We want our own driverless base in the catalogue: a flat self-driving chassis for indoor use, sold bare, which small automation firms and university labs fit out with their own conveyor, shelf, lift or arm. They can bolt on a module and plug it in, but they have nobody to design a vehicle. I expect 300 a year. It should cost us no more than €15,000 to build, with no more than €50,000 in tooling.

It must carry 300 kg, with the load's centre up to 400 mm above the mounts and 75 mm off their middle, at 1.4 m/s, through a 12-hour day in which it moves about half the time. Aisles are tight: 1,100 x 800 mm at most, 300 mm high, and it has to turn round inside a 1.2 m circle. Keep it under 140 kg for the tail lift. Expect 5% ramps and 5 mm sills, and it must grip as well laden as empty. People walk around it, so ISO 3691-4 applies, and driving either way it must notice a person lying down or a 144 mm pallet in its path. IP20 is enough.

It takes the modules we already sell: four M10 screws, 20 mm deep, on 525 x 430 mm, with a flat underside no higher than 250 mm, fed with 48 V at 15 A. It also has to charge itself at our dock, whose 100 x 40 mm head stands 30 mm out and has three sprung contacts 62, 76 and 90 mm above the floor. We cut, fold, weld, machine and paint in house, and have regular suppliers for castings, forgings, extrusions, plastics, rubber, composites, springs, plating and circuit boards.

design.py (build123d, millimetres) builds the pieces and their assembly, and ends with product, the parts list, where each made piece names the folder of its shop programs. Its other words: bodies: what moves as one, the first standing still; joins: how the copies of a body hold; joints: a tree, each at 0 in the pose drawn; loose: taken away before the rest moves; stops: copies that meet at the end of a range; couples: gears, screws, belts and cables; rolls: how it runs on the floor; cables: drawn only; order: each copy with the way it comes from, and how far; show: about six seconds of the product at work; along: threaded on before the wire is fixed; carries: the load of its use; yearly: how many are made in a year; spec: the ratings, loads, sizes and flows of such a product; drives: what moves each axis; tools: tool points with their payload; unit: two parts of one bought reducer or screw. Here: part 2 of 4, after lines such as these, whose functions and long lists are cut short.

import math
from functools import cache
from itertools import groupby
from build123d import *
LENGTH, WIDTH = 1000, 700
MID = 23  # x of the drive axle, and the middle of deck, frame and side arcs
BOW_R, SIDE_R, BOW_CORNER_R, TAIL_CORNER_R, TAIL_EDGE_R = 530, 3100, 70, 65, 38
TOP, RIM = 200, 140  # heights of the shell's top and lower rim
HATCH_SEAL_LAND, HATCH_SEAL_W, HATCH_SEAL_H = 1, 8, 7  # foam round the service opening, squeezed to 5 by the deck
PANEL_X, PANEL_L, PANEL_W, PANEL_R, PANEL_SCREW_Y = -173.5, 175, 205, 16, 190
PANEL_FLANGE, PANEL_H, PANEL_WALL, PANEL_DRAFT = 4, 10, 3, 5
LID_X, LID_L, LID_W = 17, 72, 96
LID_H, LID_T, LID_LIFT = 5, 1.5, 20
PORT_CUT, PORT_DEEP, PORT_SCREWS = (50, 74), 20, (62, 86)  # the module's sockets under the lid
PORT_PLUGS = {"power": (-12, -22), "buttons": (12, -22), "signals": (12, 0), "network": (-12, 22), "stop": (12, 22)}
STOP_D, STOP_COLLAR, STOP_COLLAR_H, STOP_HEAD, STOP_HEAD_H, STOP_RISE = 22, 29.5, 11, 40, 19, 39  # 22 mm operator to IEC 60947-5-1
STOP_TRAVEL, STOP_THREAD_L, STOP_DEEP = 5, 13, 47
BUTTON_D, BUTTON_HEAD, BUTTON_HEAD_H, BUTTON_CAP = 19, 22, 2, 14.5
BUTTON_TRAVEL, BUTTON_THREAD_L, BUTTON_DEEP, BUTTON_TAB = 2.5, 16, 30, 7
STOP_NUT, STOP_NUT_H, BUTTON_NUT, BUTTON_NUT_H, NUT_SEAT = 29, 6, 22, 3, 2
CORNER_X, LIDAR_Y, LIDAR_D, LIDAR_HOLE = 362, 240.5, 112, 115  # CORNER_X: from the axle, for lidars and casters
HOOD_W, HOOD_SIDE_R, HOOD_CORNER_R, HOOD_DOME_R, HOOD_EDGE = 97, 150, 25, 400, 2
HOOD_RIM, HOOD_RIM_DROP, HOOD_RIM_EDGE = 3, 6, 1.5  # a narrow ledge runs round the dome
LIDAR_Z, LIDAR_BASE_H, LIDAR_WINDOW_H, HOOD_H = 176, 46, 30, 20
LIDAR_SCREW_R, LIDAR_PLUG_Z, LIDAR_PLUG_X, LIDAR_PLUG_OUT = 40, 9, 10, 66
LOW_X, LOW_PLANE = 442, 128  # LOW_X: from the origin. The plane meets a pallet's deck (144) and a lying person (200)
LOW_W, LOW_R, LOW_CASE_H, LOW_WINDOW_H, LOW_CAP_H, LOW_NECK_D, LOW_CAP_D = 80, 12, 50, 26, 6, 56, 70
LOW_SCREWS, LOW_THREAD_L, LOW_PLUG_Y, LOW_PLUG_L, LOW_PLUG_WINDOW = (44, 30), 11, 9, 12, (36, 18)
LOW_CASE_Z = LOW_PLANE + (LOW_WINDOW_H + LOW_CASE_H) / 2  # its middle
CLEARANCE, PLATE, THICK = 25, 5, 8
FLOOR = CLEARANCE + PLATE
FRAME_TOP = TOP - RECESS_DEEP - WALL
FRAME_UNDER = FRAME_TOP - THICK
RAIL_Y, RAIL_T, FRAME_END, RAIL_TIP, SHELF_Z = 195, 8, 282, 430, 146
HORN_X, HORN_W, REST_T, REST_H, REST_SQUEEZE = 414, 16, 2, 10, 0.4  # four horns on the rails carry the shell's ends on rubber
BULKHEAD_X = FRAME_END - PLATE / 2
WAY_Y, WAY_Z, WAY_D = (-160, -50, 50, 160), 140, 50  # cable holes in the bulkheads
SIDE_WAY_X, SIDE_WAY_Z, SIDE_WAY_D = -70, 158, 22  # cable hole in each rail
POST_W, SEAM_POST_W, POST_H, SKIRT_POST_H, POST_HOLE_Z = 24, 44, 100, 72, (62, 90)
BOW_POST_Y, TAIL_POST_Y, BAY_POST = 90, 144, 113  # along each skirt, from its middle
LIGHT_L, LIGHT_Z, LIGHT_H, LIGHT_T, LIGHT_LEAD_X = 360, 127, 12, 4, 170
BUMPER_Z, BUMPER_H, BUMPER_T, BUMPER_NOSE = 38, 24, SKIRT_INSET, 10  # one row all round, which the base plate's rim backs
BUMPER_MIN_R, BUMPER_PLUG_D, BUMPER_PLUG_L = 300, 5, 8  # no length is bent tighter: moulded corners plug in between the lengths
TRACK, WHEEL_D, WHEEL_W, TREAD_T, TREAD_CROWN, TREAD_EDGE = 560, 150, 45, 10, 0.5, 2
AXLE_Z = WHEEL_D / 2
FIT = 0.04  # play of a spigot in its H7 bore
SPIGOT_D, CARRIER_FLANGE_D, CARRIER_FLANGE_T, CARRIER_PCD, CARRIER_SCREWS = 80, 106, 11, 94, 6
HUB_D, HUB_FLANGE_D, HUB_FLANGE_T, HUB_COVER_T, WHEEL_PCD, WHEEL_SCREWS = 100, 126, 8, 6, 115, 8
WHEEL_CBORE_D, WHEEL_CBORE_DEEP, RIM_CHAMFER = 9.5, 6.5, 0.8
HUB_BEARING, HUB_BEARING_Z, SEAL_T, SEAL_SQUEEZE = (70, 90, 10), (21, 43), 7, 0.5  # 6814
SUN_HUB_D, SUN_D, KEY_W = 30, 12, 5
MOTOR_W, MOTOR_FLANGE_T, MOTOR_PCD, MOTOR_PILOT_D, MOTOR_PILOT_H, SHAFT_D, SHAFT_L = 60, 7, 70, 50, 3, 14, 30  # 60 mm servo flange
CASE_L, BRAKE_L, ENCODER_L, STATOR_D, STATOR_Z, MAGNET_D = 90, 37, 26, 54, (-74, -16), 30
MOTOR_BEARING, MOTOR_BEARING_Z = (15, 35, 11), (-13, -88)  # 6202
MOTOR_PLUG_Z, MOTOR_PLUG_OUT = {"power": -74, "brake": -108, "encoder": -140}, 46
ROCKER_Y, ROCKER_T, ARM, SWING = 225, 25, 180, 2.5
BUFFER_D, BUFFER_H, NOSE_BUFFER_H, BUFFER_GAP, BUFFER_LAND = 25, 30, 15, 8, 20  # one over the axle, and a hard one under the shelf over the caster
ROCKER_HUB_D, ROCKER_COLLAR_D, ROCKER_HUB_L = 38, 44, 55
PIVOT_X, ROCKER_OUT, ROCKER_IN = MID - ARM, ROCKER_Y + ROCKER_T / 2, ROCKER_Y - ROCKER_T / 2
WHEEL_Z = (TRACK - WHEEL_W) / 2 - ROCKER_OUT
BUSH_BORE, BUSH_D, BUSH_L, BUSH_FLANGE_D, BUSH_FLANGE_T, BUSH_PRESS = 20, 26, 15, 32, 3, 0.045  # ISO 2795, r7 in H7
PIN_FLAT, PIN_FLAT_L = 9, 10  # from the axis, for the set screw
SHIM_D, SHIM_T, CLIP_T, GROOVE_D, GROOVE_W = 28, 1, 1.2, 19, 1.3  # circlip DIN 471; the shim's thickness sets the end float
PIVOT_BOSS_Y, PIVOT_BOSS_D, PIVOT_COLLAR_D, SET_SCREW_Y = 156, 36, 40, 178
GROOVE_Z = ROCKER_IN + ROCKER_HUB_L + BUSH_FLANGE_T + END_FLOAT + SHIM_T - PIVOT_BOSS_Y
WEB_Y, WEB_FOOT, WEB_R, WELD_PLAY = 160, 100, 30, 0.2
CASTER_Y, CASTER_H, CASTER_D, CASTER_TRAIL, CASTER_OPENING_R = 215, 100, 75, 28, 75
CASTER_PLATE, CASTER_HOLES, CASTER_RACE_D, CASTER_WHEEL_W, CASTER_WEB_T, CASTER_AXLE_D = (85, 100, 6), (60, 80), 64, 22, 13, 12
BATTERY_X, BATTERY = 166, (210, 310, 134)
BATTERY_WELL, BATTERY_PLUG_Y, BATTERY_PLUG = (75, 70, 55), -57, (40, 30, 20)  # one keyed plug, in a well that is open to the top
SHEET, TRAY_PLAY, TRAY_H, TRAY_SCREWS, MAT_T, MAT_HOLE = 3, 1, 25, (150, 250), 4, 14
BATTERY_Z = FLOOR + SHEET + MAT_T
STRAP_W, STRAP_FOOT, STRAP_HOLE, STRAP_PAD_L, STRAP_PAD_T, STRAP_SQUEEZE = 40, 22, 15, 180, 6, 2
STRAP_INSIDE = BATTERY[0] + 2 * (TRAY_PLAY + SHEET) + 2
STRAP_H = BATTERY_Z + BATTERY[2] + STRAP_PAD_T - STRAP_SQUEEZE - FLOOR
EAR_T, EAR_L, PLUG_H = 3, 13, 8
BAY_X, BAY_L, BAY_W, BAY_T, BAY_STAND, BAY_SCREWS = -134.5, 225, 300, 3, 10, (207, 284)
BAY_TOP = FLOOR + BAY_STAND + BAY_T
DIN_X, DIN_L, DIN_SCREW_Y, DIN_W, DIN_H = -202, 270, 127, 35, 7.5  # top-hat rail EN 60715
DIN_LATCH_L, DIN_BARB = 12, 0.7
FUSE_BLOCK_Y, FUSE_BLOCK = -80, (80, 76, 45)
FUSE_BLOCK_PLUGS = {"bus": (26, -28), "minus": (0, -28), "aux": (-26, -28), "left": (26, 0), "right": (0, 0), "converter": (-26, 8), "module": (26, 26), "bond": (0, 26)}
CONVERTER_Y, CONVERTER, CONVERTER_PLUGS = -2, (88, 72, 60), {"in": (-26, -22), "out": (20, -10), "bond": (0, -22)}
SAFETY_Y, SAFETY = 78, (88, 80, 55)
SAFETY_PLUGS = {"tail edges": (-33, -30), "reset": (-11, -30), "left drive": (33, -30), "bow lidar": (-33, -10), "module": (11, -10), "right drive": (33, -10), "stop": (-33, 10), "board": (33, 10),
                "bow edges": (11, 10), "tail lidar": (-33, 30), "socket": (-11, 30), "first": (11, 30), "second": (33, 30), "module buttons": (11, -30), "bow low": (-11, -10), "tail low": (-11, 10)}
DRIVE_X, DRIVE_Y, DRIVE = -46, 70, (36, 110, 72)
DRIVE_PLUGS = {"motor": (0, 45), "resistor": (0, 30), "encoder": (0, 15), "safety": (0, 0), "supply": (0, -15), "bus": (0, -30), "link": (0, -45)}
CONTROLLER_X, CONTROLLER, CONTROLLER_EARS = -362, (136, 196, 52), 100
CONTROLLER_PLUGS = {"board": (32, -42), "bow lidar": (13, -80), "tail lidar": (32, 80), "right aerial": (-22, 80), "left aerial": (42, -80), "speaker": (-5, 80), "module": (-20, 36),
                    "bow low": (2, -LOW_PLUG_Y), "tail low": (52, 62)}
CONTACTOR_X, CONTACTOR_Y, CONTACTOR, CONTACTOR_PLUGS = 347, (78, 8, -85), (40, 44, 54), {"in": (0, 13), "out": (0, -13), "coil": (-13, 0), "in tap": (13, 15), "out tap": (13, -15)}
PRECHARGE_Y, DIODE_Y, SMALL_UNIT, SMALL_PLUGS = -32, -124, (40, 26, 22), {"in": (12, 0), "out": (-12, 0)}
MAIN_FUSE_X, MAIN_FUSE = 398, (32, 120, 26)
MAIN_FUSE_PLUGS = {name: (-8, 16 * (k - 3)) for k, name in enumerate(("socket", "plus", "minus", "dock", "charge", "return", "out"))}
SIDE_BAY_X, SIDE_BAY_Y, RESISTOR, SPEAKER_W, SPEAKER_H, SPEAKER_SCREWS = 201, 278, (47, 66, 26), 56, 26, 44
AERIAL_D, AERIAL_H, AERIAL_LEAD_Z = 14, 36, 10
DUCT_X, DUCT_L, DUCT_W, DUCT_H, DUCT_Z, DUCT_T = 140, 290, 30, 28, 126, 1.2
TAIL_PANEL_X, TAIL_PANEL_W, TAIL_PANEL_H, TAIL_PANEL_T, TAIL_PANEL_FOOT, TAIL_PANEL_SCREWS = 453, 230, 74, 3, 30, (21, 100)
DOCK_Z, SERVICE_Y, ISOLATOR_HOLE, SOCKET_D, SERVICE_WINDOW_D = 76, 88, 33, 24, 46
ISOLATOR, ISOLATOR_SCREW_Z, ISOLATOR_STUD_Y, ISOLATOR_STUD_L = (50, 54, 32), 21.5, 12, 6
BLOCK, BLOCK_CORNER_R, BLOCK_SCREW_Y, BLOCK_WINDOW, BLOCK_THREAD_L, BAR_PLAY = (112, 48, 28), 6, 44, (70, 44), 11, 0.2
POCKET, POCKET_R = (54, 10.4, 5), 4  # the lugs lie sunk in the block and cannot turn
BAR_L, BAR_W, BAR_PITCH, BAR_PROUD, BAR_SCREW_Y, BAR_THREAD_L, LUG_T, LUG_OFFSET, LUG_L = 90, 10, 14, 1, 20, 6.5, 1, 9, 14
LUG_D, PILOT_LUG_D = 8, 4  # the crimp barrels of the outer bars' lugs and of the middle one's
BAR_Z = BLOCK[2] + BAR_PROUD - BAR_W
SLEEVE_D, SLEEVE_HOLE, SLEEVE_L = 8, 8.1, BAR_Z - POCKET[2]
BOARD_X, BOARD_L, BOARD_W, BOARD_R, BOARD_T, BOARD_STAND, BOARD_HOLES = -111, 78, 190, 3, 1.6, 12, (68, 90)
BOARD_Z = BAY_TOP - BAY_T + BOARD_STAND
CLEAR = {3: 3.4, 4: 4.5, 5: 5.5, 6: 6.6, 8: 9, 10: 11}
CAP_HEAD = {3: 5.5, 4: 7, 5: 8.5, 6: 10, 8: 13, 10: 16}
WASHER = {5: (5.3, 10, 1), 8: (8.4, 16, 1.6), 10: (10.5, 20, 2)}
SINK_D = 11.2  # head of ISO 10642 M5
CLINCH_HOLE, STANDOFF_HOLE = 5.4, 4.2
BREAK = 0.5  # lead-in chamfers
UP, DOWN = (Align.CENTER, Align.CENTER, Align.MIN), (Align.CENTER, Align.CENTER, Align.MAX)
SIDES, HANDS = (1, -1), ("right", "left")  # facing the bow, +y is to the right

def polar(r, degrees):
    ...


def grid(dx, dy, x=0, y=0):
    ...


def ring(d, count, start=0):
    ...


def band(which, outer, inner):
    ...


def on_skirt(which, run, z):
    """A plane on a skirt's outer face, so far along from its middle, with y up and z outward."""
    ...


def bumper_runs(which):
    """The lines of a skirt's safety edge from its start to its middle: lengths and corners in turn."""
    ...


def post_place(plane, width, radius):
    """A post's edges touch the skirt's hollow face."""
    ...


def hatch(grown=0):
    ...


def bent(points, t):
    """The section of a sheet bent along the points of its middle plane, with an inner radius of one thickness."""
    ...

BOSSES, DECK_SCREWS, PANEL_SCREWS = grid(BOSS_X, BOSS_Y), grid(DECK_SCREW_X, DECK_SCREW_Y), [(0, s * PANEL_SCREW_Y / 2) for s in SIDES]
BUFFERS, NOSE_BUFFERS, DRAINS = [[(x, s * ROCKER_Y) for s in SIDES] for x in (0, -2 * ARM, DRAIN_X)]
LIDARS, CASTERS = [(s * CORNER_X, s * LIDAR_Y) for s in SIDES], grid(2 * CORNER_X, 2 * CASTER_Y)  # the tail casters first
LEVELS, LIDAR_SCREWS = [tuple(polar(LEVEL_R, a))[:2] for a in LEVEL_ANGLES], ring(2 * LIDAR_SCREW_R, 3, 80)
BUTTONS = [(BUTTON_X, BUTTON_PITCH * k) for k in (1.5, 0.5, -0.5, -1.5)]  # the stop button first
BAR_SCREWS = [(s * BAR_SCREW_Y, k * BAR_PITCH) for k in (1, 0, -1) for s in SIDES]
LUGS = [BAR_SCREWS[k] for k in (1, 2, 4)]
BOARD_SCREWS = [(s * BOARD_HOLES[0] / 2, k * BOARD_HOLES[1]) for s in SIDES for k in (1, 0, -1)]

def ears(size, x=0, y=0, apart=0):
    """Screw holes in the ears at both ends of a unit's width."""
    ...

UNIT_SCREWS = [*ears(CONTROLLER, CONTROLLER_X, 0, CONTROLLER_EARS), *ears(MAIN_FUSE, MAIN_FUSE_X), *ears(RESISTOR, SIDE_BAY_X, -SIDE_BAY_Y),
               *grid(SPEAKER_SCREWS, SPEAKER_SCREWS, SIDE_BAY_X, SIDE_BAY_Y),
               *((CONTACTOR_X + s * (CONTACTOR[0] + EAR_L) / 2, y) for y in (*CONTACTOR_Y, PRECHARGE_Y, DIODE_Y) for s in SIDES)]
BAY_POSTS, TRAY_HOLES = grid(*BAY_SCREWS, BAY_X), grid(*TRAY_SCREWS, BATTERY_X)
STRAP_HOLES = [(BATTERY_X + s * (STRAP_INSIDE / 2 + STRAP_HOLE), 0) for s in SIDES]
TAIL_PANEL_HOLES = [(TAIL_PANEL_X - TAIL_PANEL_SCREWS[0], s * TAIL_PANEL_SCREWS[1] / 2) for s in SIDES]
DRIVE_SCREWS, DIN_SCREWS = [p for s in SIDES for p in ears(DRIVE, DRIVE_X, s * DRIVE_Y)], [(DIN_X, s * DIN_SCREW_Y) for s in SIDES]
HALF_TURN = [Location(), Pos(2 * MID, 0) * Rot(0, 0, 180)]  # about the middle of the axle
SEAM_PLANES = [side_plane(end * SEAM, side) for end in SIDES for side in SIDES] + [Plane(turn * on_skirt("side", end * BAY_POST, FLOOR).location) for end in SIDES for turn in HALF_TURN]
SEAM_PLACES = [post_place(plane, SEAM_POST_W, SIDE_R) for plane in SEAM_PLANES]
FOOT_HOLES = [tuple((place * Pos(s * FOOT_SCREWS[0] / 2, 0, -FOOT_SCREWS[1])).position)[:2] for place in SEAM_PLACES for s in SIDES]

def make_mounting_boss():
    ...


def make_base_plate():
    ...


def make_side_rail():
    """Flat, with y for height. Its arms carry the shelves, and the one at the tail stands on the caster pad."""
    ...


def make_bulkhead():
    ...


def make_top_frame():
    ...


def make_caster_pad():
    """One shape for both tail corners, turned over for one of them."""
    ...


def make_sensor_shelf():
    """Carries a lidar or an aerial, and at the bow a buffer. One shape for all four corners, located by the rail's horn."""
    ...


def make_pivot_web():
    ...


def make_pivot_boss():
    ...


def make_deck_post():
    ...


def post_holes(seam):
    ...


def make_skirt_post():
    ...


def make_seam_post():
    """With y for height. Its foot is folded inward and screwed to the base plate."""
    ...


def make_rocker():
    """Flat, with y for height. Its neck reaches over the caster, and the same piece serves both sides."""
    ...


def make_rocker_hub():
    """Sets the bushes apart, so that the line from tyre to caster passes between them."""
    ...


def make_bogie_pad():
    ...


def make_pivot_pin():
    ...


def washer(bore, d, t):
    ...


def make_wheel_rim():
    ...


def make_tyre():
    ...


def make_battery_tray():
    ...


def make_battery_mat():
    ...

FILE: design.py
def make_battery_strap():
    leg, end, top = (STRAP_INSIDE + SHEET) / 2, STRAP_INSIDE / 2 + STRAP_FOOT, STRAP_H + SHEET / 2
    with BuildPart() as strap:
        with BuildSketch(Plane.XZ):
            add(bent([(-end, SHEET / 2), (-leg, SHEET / 2), (-leg, top), (leg, top), (leg, SHEET / 2), (end, SHEET / 2)], SHEET))
        extrude(amount=STRAP_W / 2, both=True)
        with Locations([(x - BATTERY_X, y) for x, y in STRAP_HOLES]):
            Hole(CLEAR[5] / 2)
    return strap.part


def make_strap_pad():
    with BuildPart() as pad:
        with BuildSketch():
            RectangleRounded(STRAP_PAD_L, STRAP_W, 4)
        extrude(amount=STRAP_PAD_T)
    return pad.part


def make_electronics_plate():
    with BuildPart() as plate:
        with BuildSketch():
            with Locations((BAY_X, 0)):
                RectangleRounded(BAY_L, BAY_W, 5)
        extrude(amount=BAY_T)
        for d, spots in ((CLEAR[5], BAY_POSTS), (CLINCH_HOLE, DRIVE_SCREWS + DIN_SCREWS), (STANDOFF_HOLE, [(BOARD_X + x, y) for x, y in BOARD_SCREWS])):
            with Locations(spots):
                Hole(d / 2)
    return plate.part


def make_io_board():
    with BuildPart() as board:
        with BuildSketch():
            RectangleRounded(BOARD_L, BOARD_W, BOARD_R)
            with Locations(BOARD_SCREWS):
                Circle(3.2 / 2, mode=Mode.SUBTRACT)
        extrude(amount=BOARD_T)
    return board.part


def tail_panel_cutouts():
    """Seen from behind the robot, about the middle of the charging bars."""
    with BuildSketch() as cutouts:
        RectangleRounded(*BLOCK_WINDOW, 3)
        for d, spots in ((ISOLATOR_HOLE, [(SERVICE_Y, 0)]), (SOCKET_D + 0.3, [(-SERVICE_Y, 0)]), (CLEAR[4], [(s * BLOCK_SCREW_Y, 0) for s in SIDES] + [(SERVICE_Y, s * ISOLATOR_SCREW_Z) for s in SIDES])):
            with Locations(spots):
                Circle(d / 2)
    return cutouts.sketch


def make_tail_panel():
    t = TAIL_PANEL_T
    with BuildPart() as panel:
        with BuildSketch(Plane.XZ):
            add(bent([(-TAIL_PANEL_FOOT, t / 2), (-t / 2, t / 2), (-t / 2, TAIL_PANEL_H)], t))
        extrude(amount=TAIL_PANEL_W / 2, both=True)
        with BuildSketch(Plane((0, 0, DOCK_Z - FLOOR), x_dir=(0, 1, 0), z_dir=(1, 0, 0))):
            add(tail_panel_cutouts())
        extrude(amount=-t, mode=Mode.SUBTRACT)
        with Locations([(x - TAIL_PANEL_X, y) for x, y in TAIL_PANEL_HOLES]):
            Hole(CLEAR[5] / 2)
    return panel.part


def make_contact_block():
    with BuildPart() as block:
        Box(*BLOCK, align=UP)
        with Locations([(0, k * BAR_PITCH, BLOCK[2]) for k in (1, 0, -1)]):
            Box(BLOCK[0], BAR_W + BAR_PLAY, BAR_W - BAR_PROUD, align=DOWN, mode=Mode.SUBTRACT)
        with BuildSketch():
            with GridLocations(0, BAR_PITCH, 1, 3):
                RectangleRounded(*POCKET[:2], POCKET_R)
        extrude(amount=POCKET[2], mode=Mode.SUBTRACT)
        with Locations(BAR_SCREWS):
            Hole(CLEAR[5] / 2)
        with Locations(LUGS):
            Hole(SLEEVE_HOLE / 2)
        with Locations([(s * BLOCK_SCREW_Y, 0) for s in SIDES]):
            Cylinder(4 / 2, BLOCK_THREAD_L, align=UP, mode=Mode.SUBTRACT)
    return block.part


def make_contact_sleeve():
    """Carries the current from lug to bar, so that the screw clamps metal."""
    return washer(WASHER[5][0], SLEEVE_D, SLEEVE_L)


def make_contact_bar():
    with BuildPart() as bar:
        Box(BAR_L, BAR_W, BAR_W, align=UP)
        with Locations([(s * BAR_SCREW_Y, 0) for s in SIDES]):
            Cylinder(5 / 2, BAR_THREAD_L, align=UP, mode=Mode.SUBTRACT)
    return bar.part


# ================================================================ Bought: hub reducer and servo motor
def bearing_ring(bore, d, w, inner):
    pitch, ball = (bore + d) / 4, (d - bore) / 7
    with BuildPart() as race:
        Cylinder(pitch - 0.6 * ball if inner else d / 2, w, align=UP)
        Hole(bore / 2 if inner else pitch + 0.6 * ball)
        with Locations((0, 0, w / 2)):
            Torus(pitch, ball if inner else ball + 0.03, mode=Mode.ADD if inner else Mode.SUBTRACT)
    return race.part


def make_reducer_carrier():
    with BuildPart() as carrier:
        Cylinder((SPIGOT_D - FIT) / 2, ROCKER_T, align=DOWN)
        chamfer(carrier.edges().sort_by(Axis.Z)[0], BREAK)
        Cylinder(CARRIER_FLANGE_D / 2, CARRIER_FLANGE_T, align=UP)
        Cylinder(HUB_BEARING[0] / 2, HUB_BEARING_Z[1] + HUB_BEARING[2] + 2, align=UP)
        Hole(SUN_D / 2 + 0.05)
        with Locations((0, 0, -ROCKER_T)):
            Cylinder(MOTOR_PILOT_D / 2, MOTOR_PILOT_H + 1, align=UP, mode=Mode.SUBTRACT)
            Cylinder(SUN_HUB_D / 2 + 1, SHAFT_L + 5, align=UP, mode=Mode.SUBTRACT)
            with Locations(ring(MOTOR_PCD, 4, 45)):
                Cylinder(5 / 2, 12, align=UP, mode=Mode.SUBTRACT)
        with Locations(ring(CARRIER_PCD, CARRIER_SCREWS)):
            Cylinder(6 / 2, CARRIER_FLANGE_T, align=UP, mode=Mode.SUBTRACT)
    return carrier.part


def make_reducer_hub():
    """The ring gear's housing, which turns with the wheel."""
    back, front = WHEEL_Z - HUB_FLANGE_T, WHEEL_Z + WHEEL_W
    with BuildPart() as hub:
        with Locations((0, 0, back)):
            Cylinder(HUB_FLANGE_D / 2, HUB_FLANGE_T, align=UP)
            Cylinder((HUB_D - FIT) / 2, front - back, align=UP)
        chamfer(hub.edges().sort_by(Axis.Z)[-1], 1)
        with Locations((0, 0, back)):
            Cylinder(HUB_BEARING[1] / 2, front - back - HUB_COVER_T, align=UP, mode=Mode.SUBTRACT)
        with Locations(ring(WHEEL_PCD, WHEEL_SCREWS)):
            Hole(5 / 2)
        with Locations([(x, y, front) for x, y in ring(HUB_D / 2, 8)]):  # sockets of the cover's screws
            Hole(2, 3)
    return hub.part


def make_reducer_sun():
    """The input shaft, with a keyed sleeve for the motor."""
    with BuildPart() as sun:
        with Locations((0, 0, MOTOR_PILOT_H + 2 - ROCKER_T)):
            Cylinder(SUN_HUB_D / 2, SHAFT_L - 0.2, align=UP)
            Cylinder(SUN_D / 2, WHEEL_Z + WHEEL_W - HUB_COVER_T + ROCKER_T - MOTOR_PILOT_H - 2.2, align=UP)
            Cylinder(SHAFT_D / 2, SHAFT_L - MOTOR_PILOT_H - 2, align=UP, mode=Mode.SUBTRACT)
            with Locations((0, SHAFT_D / 2)):
                Box(KEY_W, KEY_W - 0.4, SHAFT_L - MOTOR_PILOT_H - 2, align=UP, mode=Mode.SUBTRACT)
    return sun.part


def make_reducer_seal():
    with BuildPart() as seal:
        add(washer(HUB_BEARING[0] - 2 * SEAL_SQUEEZE, HUB_BEARING[1], SEAL_T))
        with BuildSketch(Plane.XY.offset(2)):
            Circle(HUB_BEARING[1] / 2 - 2)
            Circle(HUB_BEARING[0] / 2 + 2, mode=Mode.SUBTRACT)
        extrude(amount=SEAL_T, mode=Mode.SUBTRACT)
    return seal.part


def motor_section(back, front, plug):
    """A length of the motor's eight-sided housing, with its socket on top. The flange face is z = 0."""
    with BuildPart() as section:
        with BuildSketch(Plane.XY.offset(back)):
            RegularPolygon(MOTOR_W / 2, 8, major_radius=False, rotation=22.5)
        extrude(amount=front - back)
        with Locations(Plane((0, MOTOR_W / 2, MOTOR_PLUG_Z[plug]), x_dir=(1, 0, 0), z_dir=(0, 1, 0))):
            Box(20, 20, 6, align=UP)
            Cylinder(7, MOTOR_PLUG_OUT - MOTOR_W / 2, align=UP)
    return section.part


def make_motor_case():
    with BuildPart() as case:
        add(motor_section(-CASE_L, 0, "power"))
        with BuildSketch():
            RectangleRounded(MOTOR_W, MOTOR_W, 6)
            with Locations(ring(MOTOR_PCD, 4, 45)):
                Circle(CLEAR[5] / 2, mode=Mode.SUBTRACT)
        extrude(amount=-MOTOR_FLANGE_T)
        Cylinder((MOTOR_PILOT_D - FIT) / 2, MOTOR_PILOT_H, align=UP)
        Hole(MOTOR_BEARING[0] / 2 + 0.5)
        with Locations((0, 0, MOTOR_BEARING_Z[1])):
            Cylinder(MOTOR_BEARING[1] / 2, MOTOR_BEARING_Z[0] - MOTOR_BEARING_Z[1] + MOTOR_BEARING[2], align=UP, mode=Mode.SUBTRACT)
        with Locations((0, 0, STATOR_Z[0])):
            Cylinder(STATOR_D / 2, STATOR_Z[1] - STATOR_Z[0], align=UP, mode=Mode.SUBTRACT)
    return case.part


def make_motor_stator():
    with BuildPart() as stator:
        with Locations((0, 0, STATOR_Z[0])):
            add(washer(MAGNET_D + 1, STATOR_D, STATOR_Z[1] - STATOR_Z[0]))
    return stator.part


def make_motor_rotor():
    with BuildPart() as rotor:
        Cylinder(SHAFT_D / 2 - 0.01, SHAFT_L, align=UP)
        with Locations((0, SHAFT_D / 2 - 0.5, MOTOR_PILOT_H + 4)):  # key DIN 6885
            Box(KEY_W - 0.02, KEY_W, SHAFT_L - MOTOR_PILOT_H - 6, align=UP)
        Cylinder(MOTOR_BEARING[0] / 2, CASE_L - 1, align=DOWN)
        Cylinder(5, CASE_L + BRAKE_L + ENCODER_L / 2, align=DOWN)
        with Locations((0, 0, STATOR_Z[0] + 4)):
            Cylinder(MAGNET_D / 2, STATOR_Z[1] - STATOR_Z[0] - 8, align=UP)
        with Locations((0, 0, -CASE_L - 8)):  # brake disc
            Cylinder(22, 4)
        with Locations((0, 0, -CASE_L - BRAKE_L - 8)):  # code disc
            Cylinder(18, 1)
    return rotor.part


def make_motor_brake():
    with BuildPart() as brake:
        add(motor_section(-CASE_L - BRAKE_L, -CASE_L, "brake"))
        Hole(6)
        with Locations((0, 0, -CASE_L - 8)):
            Cylinder(23, 4.4, mode=Mode.SUBTRACT)
    return brake.part


def make_motor_encoder():
    front = -CASE_L - BRAKE_L
    with BuildPart() as encoder:
        add(motor_section(front - ENCODER_L, front, "encoder"))
        chamfer(encoder.edges().group_by(Axis.Z)[0], 2)
        with Locations((0, 0, front)):
            Cylinder(20, ENCODER_L - 8, align=DOWN, mode=Mode.SUBTRACT)
    return encoder.part


# ================================================================ Bought: caster and bogie parts
def make_caster_plate():
    with BuildPart() as plate:
        with BuildSketch():
            RectangleRounded(*CASTER_PLATE[:2], 8)
            with Locations(grid(*CASTER_HOLES)):
                Circle(CLEAR[8] / 2, mode=Mode.SUBTRACT)
        extrude(amount=-CASTER_PLATE[2])
        Cylinder(CASTER_RACE_D / 2, 11, align=DOWN)  # upper ball race
        Cylinder(10, 20, align=DOWN)  # king pin, and its head
        with Locations((0, 0, -17)):
            Cylinder(14, 3, align=DOWN)
    return plate.part


def make_caster_fork():
    axle = (CASTER_TRAIL, CASTER_D / 2 - CASTER_H)
    with BuildPart() as fork:
        with Locations((0, 0, -11.05)):
            Cylinder(CASTER_RACE_D / 2, 12, align=DOWN)
        with BuildSketch(Plane.XZ):
            Polygon((-26, -22), (axle[0] - 10, axle[1] - 10), (axle[0] + 14, axle[1]), (30, -22), align=None)
            with Locations(axle):
                Circle(14)
        extrude(amount=CASTER_WEB_T / 2, both=True)
        with Locations(Location((axle[0], 0, axle[1]), (90, 0, 0))):
            Cylinder(CASTER_AXLE_D / 2, CASTER_WEB_T + 2 * CASTER_WHEEL_W + 1)
            Cylinder(10, CASTER_WEB_T + 0.8)
            with Locations([(0, 0, s * (CASTER_WEB_T / 2 + CASTER_WHEEL_W + 1.6)) for s in SIDES]):
                Cylinder(9, 2.2)
        Cylinder(10.05, 20.1, align=DOWN, mode=Mode.SUBTRACT)
        with Locations((0, 0, -16.95)):
            Cylinder(14.2, 3.2, align=DOWN, mode=Mode.SUBTRACT)
    return fork.part


def make_caster_wheel():
    with BuildPart() as wheel:
        Cylinder(CASTER_D / 2, CASTER_WHEEL_W - 0.1)
        fillet(wheel.edges().filter_by(GeomType.CIRCLE), 3)
        for s in SIDES:
            with BuildSketch(Plane.XY.offset(s * CASTER_WHEEL_W / 2)):
                Circle(CASTER_D / 2 - 9)
                Circle(16, mode=Mode.SUBTRACT)
            extrude(amount=-s * 4, mode=Mode.SUBTRACT)
        Hole(CASTER_AXLE_D / 2 + 0.04)
    return wheel.part


def make_pivot_bush():
    with BuildPart() as bush:
        Cylinder((BUSH_D + BUSH_PRESS) / 2, BUSH_L - BUSH_FLANGE_T, align=DOWN)
        Cylinder(BUSH_FLANGE_D / 2, BUSH_FLANGE_T, align=UP)
        Hole(BUSH_BORE / 2)
        rims = bush.edges().filter_by(GeomType.CIRCLE).group_by(Axis.Z)
        chamfer(rims[0] + rims[-1], 0.6)
    return bush.part


def make_circlip():
    inner = GROOVE_D / 2
    with BuildPart() as clip:
        with BuildSketch():
            with Locations((0, 0.5)):
                Circle(inner + 2.1)
            with Locations([(s * 3.8, -0.6 * inner) for s in SIDES]):
                Rectangle(4, inner + 4, align=(Align.CENTER, Align.MAX))
            Circle(inner + 4, mode=Mode.INTERSECT)
            Circle(inner, mode=Mode.SUBTRACT)
            Rectangle(3.6, 2 * inner, align=(Align.CENTER, Align.MAX), mode=Mode.SUBTRACT)
            with Locations([(s * 3.8, -10.9) for s in SIDES]):
                Circle(1, mode=Mode.SUBTRACT)
        extrude(amount=CLIP_T)
    return clip.part


def stop_buffer(high):
    with BuildPart() as buffer:
        Cylinder(BUFFER_D / 2, high, align=DOWN)
        Cylinder(6 / 2, THICK - 1, align=UP)
    return buffer.part


# ================================================================ Bought: scanners, module port and buttons
def make_lidar_base():
    with BuildPart() as base:
        Cylinder(LIDAR_D / 2, LIDAR_BASE_H, align=UP)
        chamfer(base.edges().filter_by(GeomType.CIRCLE), 1)
        with Locations([Plane((s * LIDAR_PLUG_X, 0, LIDAR_PLUG_Z), z_dir=(0, -1, 0)) for s in SIDES]):  # M12 sockets
            Cylinder(7, LIDAR_PLUG_OUT, align=UP)
        with Locations(LIDAR_SCREWS):
            Cylinder(5 / 2, 11, align=UP, mode=Mode.SUBTRACT)
    return base.part


def make_lidar_window():
    with BuildPart() as window:
        Cone(HOOD_W / 2 - 7, HOOD_W / 2 - 2, LIDAR_WINDOW_H, align=UP)
    return window.part


def make_lidar_hood():
    with BuildPart() as hood:
        with BuildSketch() as shape:
            Rectangle(2 * HOOD_W, 2 * HOOD_W)
            for spot in ring(2 * HOOD_SIDE_R - HOOD_W, 4):
                with Locations(Location(spot, math.degrees(math.atan2(spot[1], spot[0])))):
                    Circle(HOOD_SIDE_R, mode=Mode.INTERSECT)
            fillet(shape.vertices(), HOOD_CORNER_R)
        extrude(amount=HOOD_H - HOOD_RIM_DROP)
        fillet(hood.edges().group_by(Axis.Z)[-1], HOOD_RIM_EDGE)
        with BuildSketch():
            add(shape.sketch)
            offset(amount=-HOOD_RIM)
        extrude(amount=HOOD_H + 1)
        with Locations((0, 0, HOOD_H - HOOD_DOME_R)):
            Sphere(HOOD_DOME_R, rotation=(90, 0, 0), mode=Mode.INTERSECT)
        fillet(hood.faces().sort_by(Axis.Z)[-1].edges(), HOOD_EDGE)
    return hood.part


def make_low_scanner_case():
    """With z = 0 at its back, where the sockets and threads are, and y up"""
    with BuildPart() as case:
        Box(LOW_W, LOW_CASE_H, LOW_W, align=UP)
        fillet(case.edges().filter_by(Axis.Y), LOW_R)
        with Locations([(s * LOW_PLUG_Y, 0) for s in SIDES]):  # M12 sockets
            Cylinder(7, LOW_PLUG_L, align=DOWN)
        with Locations(grid(*LOW_SCREWS)):
            Cylinder(5 / 2, LOW_THREAD_L, align=UP, mode=Mode.SUBTRACT)
    return case.part


def make_low_scanner_window():
    """With z = 0 in the scan plane"""
    with BuildPart() as window:
        Cone(LOW_CAP_D / 2 - 2, LOW_NECK_D / 2, LOW_WINDOW_H)
        with Locations((0, 0, -LOW_WINDOW_H / 2)):
            Cylinder(LOW_CAP_D / 2, LOW_CAP_H, align=DOWN)
        fillet(window.edges().sort_by(Axis.Z)[0], 2)
    return window.part


def make_module_port():
    """A well with five keyed sockets, each with its plug on the back."""
    floor = 3 - PORT_DEEP
    with BuildPart() as port:
        with BuildSketch():
            RectangleRounded(LID_L - 2, LID_W - 2, 1.5)
        extrude(amount=LID_H - LID_T)
        with BuildSketch():
            RectangleRounded(PORT_CUT[0] - 0.6, PORT_CUT[1] - 0.6, 2)
        extrude(amount=-PORT_DEEP)
        with Locations((0, 0, floor)):
            Box(PORT_CUT[0] - 5, PORT_CUT[1] - 5, 2 * PORT_DEEP, align=UP, mode=Mode.SUBTRACT)
        with Locations([(x, y, floor) for x, y in PORT_PLUGS.values()]):
            Box(12, 10, PLUG_H, align=UP)
            Box(12, 10, floor + PORT_DEEP + PLUG_H, align=DOWN)
            with Locations((4, 5)):
                Box(2, 2, PLUG_H - 2, align=UP)
        with Locations(grid(*PORT_SCREWS)):
            Hole(3 / 2)
    return port.part


def make_port_lid():
    with BuildPart() as lid:
        with BuildSketch():
            RectangleRounded(LID_L, LID_W, 2.5)
        extrude(amount=LID_H)
        fillet(lid.edges().group_by(Axis.Z)[-1], LID_T)
        with BuildSketch():
            RectangleRounded(LID_L - 2, LID_W - 2, 1.5)
        extrude(amount=LID_H - LID_T, mode=Mode.SUBTRACT)
    return lid.part


def make_stop_body():
    with BuildPart() as body:
        Cylinder(STOP_COLLAR / 2, STOP_COLLAR_H, align=UP)
        fillet(body.edges().group_by(Axis.Z)[-1], 1.2)
        Cylinder(STOP_D / 2, STOP_THREAD_L, align=DOWN)
        with Locations((0, 0, STOP_COLLAR_H)):
            Cylinder(0.41 * STOP_D + 0.15, 2 * STOP_TRAVEL + 2, mode=Mode.SUBTRACT)
    return body.part


def make_stop_head():
    with BuildPart() as head:
        with Locations((0, 0, STOP_RISE)):
            Cylinder(STOP_HEAD / 2, STOP_HEAD_H, align=DOWN)
        fillet(head.edges().group_by(Axis.Z)[-1], 4)
        fillet(head.edges().group_by(Axis.Z)[0], 1.5)
        with Locations((0, 0, STOP_COLLAR_H - 0.8)):
            Cylinder(0.41 * STOP_D, STOP_RISE - STOP_COLLAR_H - 2, align=UP)
        with BuildSketch(Plane.XY.offset(STOP_RISE)):  # sunk arrows show the way to turn
            for a in (70, 190, 310):
                SlotArc(CenterArc((0, 0), 0.32 * STOP_HEAD, a, 90), 1.4)
                with Locations(Location(polar(0.32 * STOP_HEAD, a), a + 30)):
                    RegularPolygon(2.6, 3)
        extrude(amount=-0.7, mode=Mode.SUBTRACT)
    return head.part


def make_stop_nut():
    with BuildPart() as nut:
        with Locations((0, 0, -NUT_SEAT)):
            Cylinder(STOP_NUT / 2, STOP_NUT_H, align=DOWN)
        with PolarLocations(STOP_NUT / 2, 12):
            Hole(0.05 * STOP_NUT)
        Hole(STOP_D / 2)
    return nut.part


def make_stop_contacts():
    with BuildPart() as contacts:
        with Locations((0, 0, -STOP_THREAD_L)):
            Box(STOP_COLLAR, STOP_COLLAR, 6, align=DOWN)
            fillet(contacts.edges().filter_by(Axis.Z), 2)
            with GridLocations(10, 0, 2, 1):
                Box(9.7, 38, STOP_DEEP - STOP_THREAD_L, align=DOWN)
        with Locations([(x, y, 8 - STOP_DEEP) for x, y in grid(10, 38)]):  # the wires go in at the blocks' ends
            Box(4.5, 12, 4.5, mode=Mode.SUBTRACT)
    return contacts.part


def make_button_body():
    with BuildPart() as body:
        Cylinder(BUTTON_HEAD / 2, BUTTON_HEAD_H, align=UP)
        chamfer(body.edges().sort_by(Axis.Z)[-1], 0.8)
        Cylinder(BUTTON_D / 2, BUTTON_THREAD_L, align=DOWN)
        Cylinder(BUTTON_D / 2 - 1, BUTTON_DEEP, align=DOWN)
        with Locations([(x, 0, -BUTTON_DEEP) for x in (-4.75, 0, 4.75)]):
            Box(0.5, 2.8, BUTTON_TAB, align=DOWN)
        with Locations((0, 0, BUTTON_HEAD_H - 2.6 - BUTTON_TRAVEL)):
            Cylinder(BUTTON_CAP / 2 + 0.1, 9, align=UP, mode=Mode.SUBTRACT)
    return body.part


def make_button_cap():
    with BuildPart() as cap:
        with Locations((0, 0, BUTTON_HEAD_H - 2.5)):
            Cylinder(BUTTON_CAP / 2, 2.8, align=UP)
        fillet(cap.edges().sort_by(Axis.Z)[-1], 0.25)
    return cap.part


def make_button_nut():
    with BuildPart() as ring_nut:
        with BuildSketch(Plane.XY.offset(-NUT_SEAT)):
            RegularPolygon(BUTTON_NUT / 2, 6, major_radius=False)
            Circle(BUTTON_D / 2 + 0.04, mode=Mode.SUBTRACT)
        extrude(amount=-BUTTON_NUT_H)
    return ring_nut.part


# ================================================================ Bought: electrics
def unit(size, plugs, z=0):
    """A case with its keyed plugs on top."""
    with BuildPart() as case:
        with BuildSketch(Plane.XY.offset(z)):
            RectangleRounded(*size[:2], 3)
        extrude(amount=size[2])
        with Locations([(x, y, z + size[2]) for x, y in plugs.values()]):
            Box(12, 10, PLUG_H, align=UP)
        with Locations([(x + 4, y + 5, z + size[2]) for x, y in plugs.values()]):  # each plug's key
            Box(2, 2, PLUG_H - 2, align=UP)
    return case.part


def eared(size, plugs, apart=0, fins=0):
    with BuildPart() as case:
        add(unit(size, plugs))
        with BuildSketch():
            RectangleRounded(size[0] - 8, size[1] + 2 * EAR_L, 3)
            with Locations(ears(size, apart=apart)):
                Circle(CLEAR[4] / 2, mode=Mode.SUBTRACT)
        extrude(amount=EAR_T)
        for k in range(fins):  # cooling ribs along both sides
            with Locations([(s * size[0] / 2, 0, size[2] * (k + 1) / (fins + 1)) for s in SIDES]):
                Box(8, size[1], 3, mode=Mode.SUBTRACT)
    return case.part


def railed(size, plugs):
    """A unit whose sprung foot snaps over the top-hat rail."""
    edge = DIN_W / 2
    with BuildPart() as case:
        add(unit(size, plugs, DIN_H))
        with Locations([(s * (edge + 1), 0, DIN_H) for s in SIDES]):
            Box(6, size[1], DIN_LATCH_L, align=UP, mode=Mode.SUBTRACT)
        with BuildSketch(Plane.XZ):
            Polygon((edge, DIN_H + DIN_LATCH_L), (edge, DIN_H - 1), (edge - DIN_BARB, DIN_H - 1), (edge + 0.4, DIN_H - 4), (edge + 1.5, DIN_H - 4), (edge + 1.5, DIN_H + DIN_LATCH_L), align=None)
            mirror(about=Plane.YZ)
        extrude(amount=size[1] / 3, both=True)
    return case.part


def make_din_rail():
    with BuildPart() as rail:
        with BuildSketch(Plane.XZ):
            half = [(13.5, 0), (13.5, DIN_H - 1), (DIN_W / 2, DIN_H - 1), (DIN_W / 2, DIN_H), (12.5, DIN_H), (12.5, 1)]
            Polygon(*half, *[(-x, z) for x, z in half[::-1]], align=None)
        extrude(amount=DIN_L / 2, both=True)
        with Locations([(0, y) for _, y in DIN_SCREWS]):
            Hole(CLEAR[4] / 2)
    return rail.part


def footed(size, plugs):
    with BuildPart() as case:
        add(unit(size, plugs))
        with BuildSketch():
            SlotOverall(size[0] + 2 * EAR_L, 16)
            with GridLocations(size[0] + EAR_L, 0, 2, 1):
                Circle(CLEAR[4] / 2, mode=Mode.SUBTRACT)
        extrude(amount=EAR_T)
    return case.part


def make_battery():
    with BuildPart() as battery:
        Box(*BATTERY, align=UP)
        fillet(battery.edges().filter_by(Axis.Z), 6)
        chamfer(battery.edges().group_by(Axis.Z)[-1], 2)
        with Locations((BATTERY[0] / 2, BATTERY_PLUG_Y, BATTERY[2])):
            Box(*BATTERY_WELL, align=(Align.MAX, Align.CENTER, Align.MAX), mode=Mode.SUBTRACT)
        with Locations((BATTERY[0] / 2 - BATTERY_WELL[0], BATTERY_PLUG_Y, WAY_Z - BATTERY_Z)):  # the plug, and its key
            Box(*BATTERY_PLUG, align=(Align.MIN, Align.CENTER, Align.CENTER))
            Box(BATTERY_PLUG[0] / 2, 4, BATTERY_PLUG[2] / 2 + 3, align=(Align.MIN, Align.CENTER, Align.MIN))
        with Locations([(0, s * (BATTERY[1] / 2 - 40), BATTERY[2]) for s in SIDES]):  # hand holds
            Box(100, 30, 22, align=DOWN, mode=Mode.SUBTRACT)
            Box(100, 10, 4, align=DOWN)
    return battery.part


def make_speaker():
    with BuildPart() as speaker:
        with BuildSketch():
            RectangleRounded(SPEAKER_W, SPEAKER_W, 6)
            with Locations(grid(SPEAKER_SCREWS, SPEAKER_SCREWS)):
                Circle(CLEAR[4] / 2, mode=Mode.SUBTRACT)
        extrude(amount=EAR_T)
        Cone(SPEAKER_W / 2 - 1, 15, SPEAKER_H / 2, align=UP)
        Cylinder(17, SPEAKER_H, align=UP)
        Cone(SPEAKER_W / 2 - 5, 6, 9, align=UP, mode=Mode.SUBTRACT)
    return speaker.part


def make_aerial():
    with BuildPart() as aerial:
        Cylinder(AERIAL_D / 2, AERIAL_H, align=UP)
        fillet(aerial.edges().sort_by(Axis.Z)[-1], 5)
        Cylinder(6 / 2, THICK - 1, align=DOWN)
    return aerial.part


def make_isolator():
    """Its z = 0 is the panel's back."""
    with BuildPart() as body:
        Box(*ISOLATOR, align=DOWN)
        fillet(body.edges().filter_by(Axis.Z), 4)
        with Locations([(s * ISOLATOR_STUD_Y, 0, -ISOLATOR[2]) for s in SIDES]):
            Box(12, 12, ISOLATOR_STUD_L, align=DOWN)
        Hole(4.05, 12)
        with Locations((0, 0, -12)):
            Cylinder(7.1, 4.2, align=UP, mode=Mode.SUBTRACT)
        with Locations([(0, s * ISOLATOR_SCREW_Z) for s in SIDES]):
            Hole(4 / 2, 8)
    return body.part


def make_isolator_knob():
    with BuildPart() as knob:
        with Locations((0, 0, 0.1)):
            Cylinder(4, 12, align=DOWN)
            Cylinder(ISOLATOR_HOLE / 2 - 1, 10, align=UP)
            Box(8, ISOLATOR_HOLE - 4, 26, align=UP)
            with Locations((0, 0, -12)):  # the switching cam
                Cylinder(7, 4, align=UP)
        fillet(knob.edges().group_by(Axis.Z)[-1], 2)
    return knob.part


def make_charge_socket():
    with BuildPart() as socket:
        Cylinder(SOCKET_D / 2 + 4, 3, align=UP)
        Cylinder(SOCKET_D / 2, 20, align=UP)
        Cylinder(SOCKET_D / 2, 12, align=DOWN)
        Cylinder(SOCKET_D / 2 - 2, 28, align=DOWN)
        with Locations([(s * 4.5, 0, 20) for s in SIDES]):
            Hole(2, 12)
        with Locations([(s * 2.5, 6, 20) for s in SIDES]):  # the plug bridges these, and so blocks the drives
            Hole(1, 10)
    return socket.part


def make_cable_lug(barrel=LUG_D):
    """A right-angled ring terminal."""
    with BuildPart() as lug:
        with BuildSketch():
            with Locations((LUG_OFFSET / 2, 0)):
                SlotCenterToCenter(LUG_OFFSET, 9)
            Circle(5.3 / 2, mode=Mode.SUBTRACT)
        extrude(amount=LUG_T)
        with Locations((LUG_OFFSET, 0)):
            Cylinder(barrel / 2, LUG_L, align=UP)
    return lug.part


def make_light_strip():
    with BuildPart() as strip:
        with BuildSketch(Plane.XY.offset(LIGHT_Z)):
            add(band("side", -LIGHT_T, 0))
            with Locations((MID, 0)):
                Rectangle(LIGHT_L, WIDTH, mode=Mode.INTERSECT)
        extrude(amount=LIGHT_H, dir=(0, 0, 1))
    return strip.part

def across_run(line, t):
    """A plane square to a line, with x outward and y up."""
    return Plane(line @ t, x_dir=(line % t).cross(Vector(0, 0, 1)), z_dir=-(line % t))


def bumper(which, k=0):
    """The k-th length or corner of a safety edge with sloping shoulders, about z = 0."""
    runs = bumper_runs(which)
    line, plugged = runs[k], [t for t in (0, 1) if len(runs) > 1 and (k or t)]
    with BuildPart() as edge:
        with BuildSketch(across_run(line, 0)) as section:
            Rectangle(BUMPER_T, BUMPER_H, align=(Align.MIN, Align.CENTER))
            chamfer(section.vertices().group_by(Axis.X)[-1], (BUMPER_H - BUMPER_NOSE) / 2)
        sweep(path=line)
        for t in plugged:  # a corner's two-pole plugs go into the ends of the lengths
            with Locations(across_run(line, t).location * Pos(BUMPER_T / 2, 0)):
                if k % 2:
                    Cylinder(BUMPER_PLUG_D / 2, BUMPER_PLUG_L, align=DOWN if t else UP)
                else:
                    Cylinder(BUMPER_PLUG_D / 2, 2 * (BUMPER_PLUG_L + 1), mode=Mode.SUBTRACT)
    return edge.part


def make_hatch_seal():
    with BuildPart() as seal:
        with BuildSketch():
            add(hatch(HATCH_SEAL_LAND + HATCH_SEAL_W))
            add(hatch(HATCH_SEAL_LAND), mode=Mode.SUBTRACT)
        extrude(amount=HATCH_SEAL_H)
    return seal.part


def make_cable_duct():
    with BuildPart() as duct:
        Box(DUCT_L, DUCT_W, DUCT_H, align=UP)
        with Locations((0, 0, DUCT_T)):
            Box(DUCT_L, DUCT_W - 2 * DUCT_T, DUCT_H, align=UP, mode=Mode.SUBTRACT)
        with Locations((0, -DUCT_W / 2, 8)):
            with GridLocations(25, 0, DUCT_L // 25, 1):
                Box(8, 4 * DUCT_T, DUCT_H, align=UP, mode=Mode.SUBTRACT)
    return duct.part


def make_shell_rest():
    with BuildPart() as trim:
        with Locations((0, 0, REST_T)):
            Box(HORN_W, RAIL_T + 2 * REST_T, REST_H, align=DOWN)
        Box(HORN_W, RAIL_T, REST_H, align=DOWN, mode=Mode.SUBTRACT)
    return trim.part


def grommet(hole, wall):
    with BuildPart() as rubber:
        with Locations([(0, 0, s * (wall / 2 + 1)) for s in SIDES]):
            Cylinder(0.56 * hole, 2)
        Cylinder(hole / 2, wall)
        Hole(0.44 * hole if hole > 30 else 0.36 * hole)
    return rubber.part


# ================================================================ Bought: fasteners
def screw(d, length, head="cap"):
    """ISO 4762 cap, ISO 7380 button or ISO 10642 countersunk head, or none; the shank points to -z."""
    top = {"cap": d, "button": 0.55 * d}.get(head, 0)
    with BuildPart() as bolt:
        Cylinder(d / 2, length, align=DOWN)
        chamfer(bolt.edges().sort_by(Axis.Z)[0], min(0.12 * d, 0.6))
        if head == "cap":
            Cylinder(CAP_HEAD[d] / 2, top, align=UP)
            chamfer(bolt.edges().sort_by(Axis.Z)[-1], 0.1 * d)
        elif head == "button":
            Cylinder(0.95 * d, top, align=UP)
            fillet(bolt.edges().sort_by(Axis.Z)[-1], 0.85 * top)
        elif head == "sunk":
            Cone(d / 2, SINK_D / 2, (SINK_D - d) / 2, align=DOWN)
        if head != "rod":
            with BuildSketch(Plane.XY.offset(top)):
                RegularPolygon({"cap": 0.4, "set": 0.25}.get(head, 0.3) * d, 6, major_radius=False)
            extrude(amount=-0.4 * d, mode=Mode.SUBTRACT)
    return bolt.part


def nut(d, flats, high):
    with BuildPart() as hexagon:
        with BuildSketch():
            RegularPolygon(flats / 2, 6, major_radius=False)
            Circle(d / 2, mode=Mode.SUBTRACT)
        extrude(amount=high)
    return hexagon.part


def standoff(high):
    with BuildPart() as pillar:
        with BuildSketch():
            RegularPolygon(8 / 2, 6, major_radius=False)
        extrude(amount=high)
        Cylinder(5 / 2, PLATE, align=DOWN)
        with Locations((0, 0, high)):
            Hole(5 / 2, 8)
    return pillar.part


def make_clinch_nut():
    with BuildPart() as clinch:
        Cylinder(7.9 / 2, 2, align=UP)
        Cylinder(CLINCH_HOLE / 2, 0.9, align=DOWN)
        Hole(4 / 2)
    return clinch.part


# ================================================================ Places
FLIP = Rot(180, 0, 0)


def across(x, y, z, side):
    """A place whose z points to that side and whose y points up."""
    return Plane((x, side * y, z), x_dir=(-side, 0, 0), z_dir=(0, side, 0)).location


def level(spots, z, x=0):
    return [Pos(x + u, v, z) for u, v in spots]


def within(places, spots, z=0, turn=Location()):
    return [place * Pos(x, y, z) * turn for place in places for x, y in spots]


AXLES, MOTORS = [across(MID, ROCKER_OUT, AXLE_Z, s) for s in SIDES], [across(MID, ROCKER_IN, AXLE_Z, s) for s in SIDES]
PIVOTS = [across(PIVOT_X, PIVOT_BOSS_Y, AXLE_Z, s) for s in SIDES]
CORNERS = [Pos(MID, 0) * turn for turn in (Location(), FLIP, Rot(0, 180, 0), Rot(0, 0, 180))]
CASTER_PLACES = level(CASTERS, CASTER_H, MID)
LIDAR_PLACES = [turn * Pos(MID + CORNER_X, LIDAR_Y, LIDAR_Z) for turn in HALF_TURN]
LOW_AXES = [Rot(0, 0, turn) * Pos(LOW_X, 0) for turn in (180, 0)]  # bow, tail
LOW_BACKS = [axis * Plane((-LOW_W / 2, 0, LOW_CASE_Z), x_dir=(0, 1, 0), z_dir=(1, 0, 0)).location for axis in LOW_AXES]
BUMPER_PLACES = [Pos(0, 0, BUMPER_Z), Pos(0, 0, BUMPER_Z) * FLIP]  # turned over for the other side
AERIALS = [Vector(MID - s * (CORNER_X + LEVELS[2][0]), s * (LIDAR_Y + LEVELS[2][1]), SHELF_Z + THICK) for s in SIDES]
POST_PLANES = [on_skirt(which, s * run, FLOOR) for which, run in (("bow", BOW_POST_Y), ("tail", TAIL_POST_Y)) for s in SIDES]
SKIRT_SCREWS = within([p.location for p in SEAM_PLANES], post_holes(True)) + within([p.location for p in POST_PLANES], post_holes(False))
PANEL = Pos(PANEL_X, 0, TOP)
KEYS, PORT = within([PANEL], BUTTONS, PANEL_H), PANEL * Pos(LID_X, 0, PANEL_H)
DOCK = Plane((TAIL_PANEL_X, 0, DOCK_Z), x_dir=(0, 1, 0), z_dir=(1, 0, 0)).location
ISOLATOR_PLACE, SOCKET_PLACE = DOCK * Pos(SERVICE_Y, 0, -TAIL_PANEL_T), DOCK * Pos(-SERVICE_Y, 0)
DRIVE_PLACES = [Pos(DRIVE_X, s * DRIVE_Y, BAY_TOP) * Rot(0, 0, 90 - 90 * s) for s in SIDES]
CONTACTOR_PLACES = [Pos(CONTACTOR_X, y, FLOOR) for y in CONTACTOR_Y]
SMALL_PLACES = [Pos(CONTACTOR_X, y, FLOOR) * Rot(0, 0, turn) for y, turn in ((PRECHARGE_Y, 0), (DIODE_Y, 180))]
LUG_PLACES = [DOCK * Pos(x, y, POCKET[2]) * FLIP * Rot(0, 0, 180 * (x > 0)) for x, y in LUGS]

if __name__ == "__main__":
    def each(places, piece):
        return [place * piece for place in places]

    def on(places, z, turn=Location()):
        return [place * Pos(0, 0, z) * turn for place in places]

    assembly = Compound(children=[
        Pos(0, 0, CLEARANCE) * make_base_plate(),  # Base plate-1
        *each([Pos(MID, s * RAIL_Y) * Rot(90, 0, 0) for s in SIDES], make_side_rail()),  # Side rail
        *each([Plane.YZ.offset(MID + s * BULKHEAD_X).location for s in SIDES], make_bulkhead()),  # Bulkhead
        Pos(MID, 0, FRAME_UNDER) * make_top_frame(),  # Top frame-1
        *each([Pos(0, 0, CASTER_H + THICK / 2) * p for p in CORNERS[:2]], make_caster_pad()),  # Caster pad
        *each([Pos(0, 0, SHELF_Z + THICK / 2) * p for p in CORNERS], make_sensor_shelf()),  # Sensor shelf
        *each(PIVOTS, make_pivot_boss()),  # Pivot boss
        *each(on(PIVOTS, WEB_Y - PIVOT_BOSS_Y), make_pivot_web()),  # Pivot web
        *each(level(DECK_SCREWS, FRAME_TOP, MID), make_deck_post()),  # Deck post
        *each(SEAM_PLACES, make_seam_post()),  # Seam post
        *each(level(FOOT_HOLES, FLOOR + PLATE), screw(5, 10)),  # Post screw
        *each([post_place(p, POST_W, r) for p, r in zip(POST_PLANES, (BOW_R, BOW_R, math.inf, math.inf))], make_skirt_post()),  # Skirt post
        *each(level(BOSSES, FRAME_TOP, MID), make_mounting_boss()),  # Mounting boss
        *each(level(BOSSES, FRAME_UNDER - WASHER[10][2], MID), washer(*WASHER[10])),  # Boss washer
        *each(on(level(BOSSES, FRAME_UNDER, MID), -WASHER[10][2], FLIP), screw(10, 16)),  # Boss screw
        *each(CASTER_PLACES, make_caster_plate()),  # Caster plate
        *each(CASTER_PLACES, make_caster_fork()),  # Caster fork
        *each(within(CASTER_PLACES, [(CASTER_TRAIL, s * (CASTER_WEB_T + CASTER_WHEEL_W + 1) / 2) for s in SIDES], CASTER_D / 2 - CASTER_H, Rot(90, 0, 0)), make_caster_wheel()),  # Caster wheel
        *each(within(CASTER_PLACES, grid(*CASTER_HOLES), -CASTER_PLATE[2], FLIP), washer(*WASHER[8])),  # Caster washer
        *each(within(CASTER_PLACES, grid(*CASTER_HOLES), -CASTER_PLATE[2] - WASHER[8][2], FLIP), screw(8, 16)),  # Caster screw
        *each(PIVOTS, make_pivot_pin()),  # Pivot pin
        *each([Pos(PIVOT_X, s * SET_SCREW_Y, AXLE_Z + PIN_FLAT + 10) for s in SIDES], screw(6, 10, "set")),  # Pin set screw
        *each([Pos(MID, s * ROCKER_Y, AXLE_Z) * Rot(90, 0, 0) for s in SIDES], make_rocker()),  # Rocker
        *each(on(PIVOTS, ROCKER_IN - PIVOT_BOSS_Y), make_rocker_hub()),  # Rocker hub
        *each(CASTER_PLACES[2:], make_bogie_pad()),  # Bogie pad
        *each([Pos(PIVOT_X, s * y, AXLE_Z) * Rot(-90 * way * s, 0, 0) for s in SIDES for y, way in ((ROCKER_IN + ROCKER_HUB_L, 1), (ROCKER_IN, -1))], make_pivot_bush()),  # Pivot bush
        *each(on(PIVOTS, GROOVE_Z - SHIM_T), washer(BUSH_BORE, SHIM_D, SHIM_T)),  # Pivot shim
        *each(on(PIVOTS, GROOVE_Z), make_circlip()),  # Circlip
        *each(AXLES, make_reducer_carrier()),  # Reducer carrier
        *each(AXLES, make_reducer_hub()),  # Reducer hub
        *each(AXLES, make_reducer_sun()),  # Reducer sun
        *each(on(AXLES, WHEEL_Z - HUB_FLANGE_T + 1), make_reducer_seal()),  # Reducer seal
        *each([p * Pos(0, 0, z) for p in AXLES for z in HUB_BEARING_Z], bearing_ring(*HUB_BEARING, True)),  # Hub bearing inner ring
        *each([p * Pos(0, 0, z) for p in AXLES for z in HUB_BEARING_Z], bearing_ring(*HUB_BEARING, False)),  # Hub bearing outer ring
        *each(within(AXLES, ring(CARRIER_PCD, CARRIER_SCREWS), -ROCKER_T, FLIP), screw(6, 35)),  # Reducer screw
        *each(MOTORS, make_motor_case()),  # Motor case
        *each(MOTORS, make_motor_stator()),  # Motor stator
        *each(MOTORS, make_motor_rotor()),  # Motor rotor
        *each(MOTORS, make_motor_brake()),  # Motor brake
        *each(MOTORS, make_motor_encoder()),  # Motor encoder
        *each([p * Pos(0, 0, z) for p in MOTORS for z in MOTOR_BEARING_Z], bearing_ring(*MOTOR_BEARING, True)),  # Motor bearing inner ring
        *each([p * Pos(0, 0, z) for p in MOTORS for z in MOTOR_BEARING_Z], bearing_ring(*MOTOR_BEARING, False)),  # Motor bearing outer ring
        *each(within(MOTORS, ring(MOTOR_PCD, 4, 45), -MOTOR_FLANGE_T, FLIP), screw(5, 16)),  # Motor screw
        *each(on(AXLES, WHEEL_Z + WHEEL_W / 2), make_wheel_rim()),  # Wheel rim
        *each(on(AXLES, WHEEL_Z + WHEEL_W / 2), make_tyre()),  # Tyre
        *each(within(AXLES, ring(WHEEL_PCD, WHEEL_SCREWS), WHEEL_Z + WHEEL_W - WHEEL_CBORE_DEEP), screw(5, 45)),  # Wheel screw
        *each(level(BUFFERS, FRAME_UNDER, MID), stop_buffer(BUFFER_H)),  # Bump buffer
        *each(level(NOSE_BUFFERS, SHELF_Z, MID), stop_buffer(NOSE_BUFFER_H)),  # Nose buffer
        *each([Plane.YZ.offset(MID + s * BULKHEAD_X).location * Pos(y, WAY_Z) for s in SIDES for y in WAY_Y], grommet(WAY_D, PLATE)),  # Bulkhead grommet
        *each([across(SIDE_WAY_X, RAIL_Y, SIDE_WAY_Z, s) for s in SIDES], grommet(SIDE_WAY_D, RAIL_T)),  # Rail grommet
        *each([Pos(DUCT_X, s * (RAIL_Y - RAIL_T / 2 - DUCT_W / 2), DUCT_Z) * Rot(0, 0, 90 - 90 * s) for s in SIDES], make_cable_duct()),  # Cable duct
        Pos(BATTERY_X, 0, FLOOR) * make_battery_tray(),  # Battery tray-1
        *each(level(TRAY_HOLES + STRAP_HOLES, FLOOR + SHEET), screw(5, 8, "button")),  # Battery screw
        Pos(BATTERY_X, 0, FLOOR + SHEET) * make_battery_mat(),  # Battery mat-1
        Pos(BATTERY_X, 0, BATTERY_Z) * make_battery(),  # Battery-1
        Pos(BATTERY_X, 0, FLOOR + STRAP_H - STRAP_PAD_T) * make_strap_pad(),  # Strap pad-1
        Pos(BATTERY_X, 0, FLOOR) * make_battery_strap(),  # Battery strap-1
        *each(level(BAY_POSTS, FLOOR), standoff(BAY_STAND)),  # Plate standoff
        Pos(0, 0, BAY_TOP - BAY_T) * make_electronics_plate(),  # Electronics plate-1
        *each(level(BAY_POSTS, BAY_TOP) + level(TAIL_PANEL_HOLES, FLOOR + TAIL_PANEL_T), screw(5, 8)),  # Plate screw
        *each(on(level(DRIVE_SCREWS + DIN_SCREWS, BAY_TOP), -BAY_T, FLIP), make_clinch_nut()),  # Clinch nut
        *each(level(BOARD_SCREWS, BAY_TOP - BAY_T, BOARD_X), washer(3, STANDOFF_HOLE, BOARD_STAND)),  # Board standoff
        Pos(BOARD_X, 0, BOARD_Z) * make_io_board(),  # IO board-1
        *each(level(BOARD_SCREWS, BOARD_Z + BOARD_T, BOARD_X), screw(3, 6)),  # Board screw
        *each(DRIVE_PLACES, eared(DRIVE, DRIVE_PLUGS, fins=6)),  # Servo drive
        *each(level(DRIVE_SCREWS, BAY_TOP + EAR_T), screw(4, 10)),  # Drive screw
        Pos(DIN_X, 0, BAY_TOP) * make_din_rail(),  # DIN rail-1
        *each(level(DIN_SCREWS, BAY_TOP + 1), screw(4, 8, "button")),  # DIN rail screw
        Pos(DIN_X, FUSE_BLOCK_Y, BAY_TOP) * railed(FUSE_BLOCK, FUSE_BLOCK_PLUGS),  # Fuse block-1
        Pos(DIN_X, CONVERTER_Y, BAY_TOP) * railed(CONVERTER, CONVERTER_PLUGS),  # Converter-1
        Pos(DIN_X, SAFETY_Y, BAY_TOP) * railed(SAFETY, SAFETY_PLUGS),  # Safety relay-1
        Pos(CONTROLLER_X, 0, FLOOR) * eared(CONTROLLER, CONTROLLER_PLUGS, CONTROLLER_EARS, 5),  # Controller-1
        Pos(MAIN_FUSE_X, 0, FLOOR) * eared(MAIN_FUSE, MAIN_FUSE_PLUGS),  # Main fuse-1
        Pos(SIDE_BAY_X, -SIDE_BAY_Y, FLOOR) * eared(RESISTOR, {"lead": (0, 0)}, fins=3),  # Braking resistor-1
        Pos(SIDE_BAY_X, SIDE_BAY_Y, FLOOR) * make_speaker(),  # Speaker-1
        *each(CONTACTOR_PLACES[:2], footed(CONTACTOR, CONTACTOR_PLUGS)),  # Drive contactor
        CONTACTOR_PLACES[2] * footed(CONTACTOR, CONTACTOR_PLUGS),  # Charge relay-1
        SMALL_PLACES[0] * footed(SMALL_UNIT, SMALL_PLUGS),  # Precharge resistor-1
        SMALL_PLACES[1] * footed(SMALL_UNIT, SMALL_PLUGS),  # Charge diode-1
        *each(level(UNIT_SCREWS, FLOOR + EAR_T), screw(4, 8)),  # Unit screw
        *each([Pos(p) for p in AERIALS], make_aerial()),  # Aerial
        Pos(TAIL_PANEL_X, 0, FLOOR) * make_tail_panel(),  # Tail panel-1
        DOCK * make_contact_block(),  # Contact block-1
        *each(within([DOCK], [(s * BLOCK_SCREW_Y, 0) for s in SIDES], -TAIL_PANEL_T, FLIP), screw(4, 12)),  # Block screw
        *each(within([DOCK], [(0, k * BAR_PITCH) for k in (1, 0, -1)], BAR_Z), make_contact_bar()),  # Contact bar
        *each(within([DOCK], LUGS, POCKET[2]), make_contact_sleeve()),  # Contact sleeve
        *each(LUG_PLACES[::2], make_cable_lug()),  # Cable lug
        LUG_PLACES[1] * make_cable_lug(PILOT_LUG_D),  # Pilot lug-1
        *each(within([DOCK], [spot for spot in BAR_SCREWS if spot not in LUGS], POCKET[2], FLIP), washer(*WASHER[5])),  # Bar washer
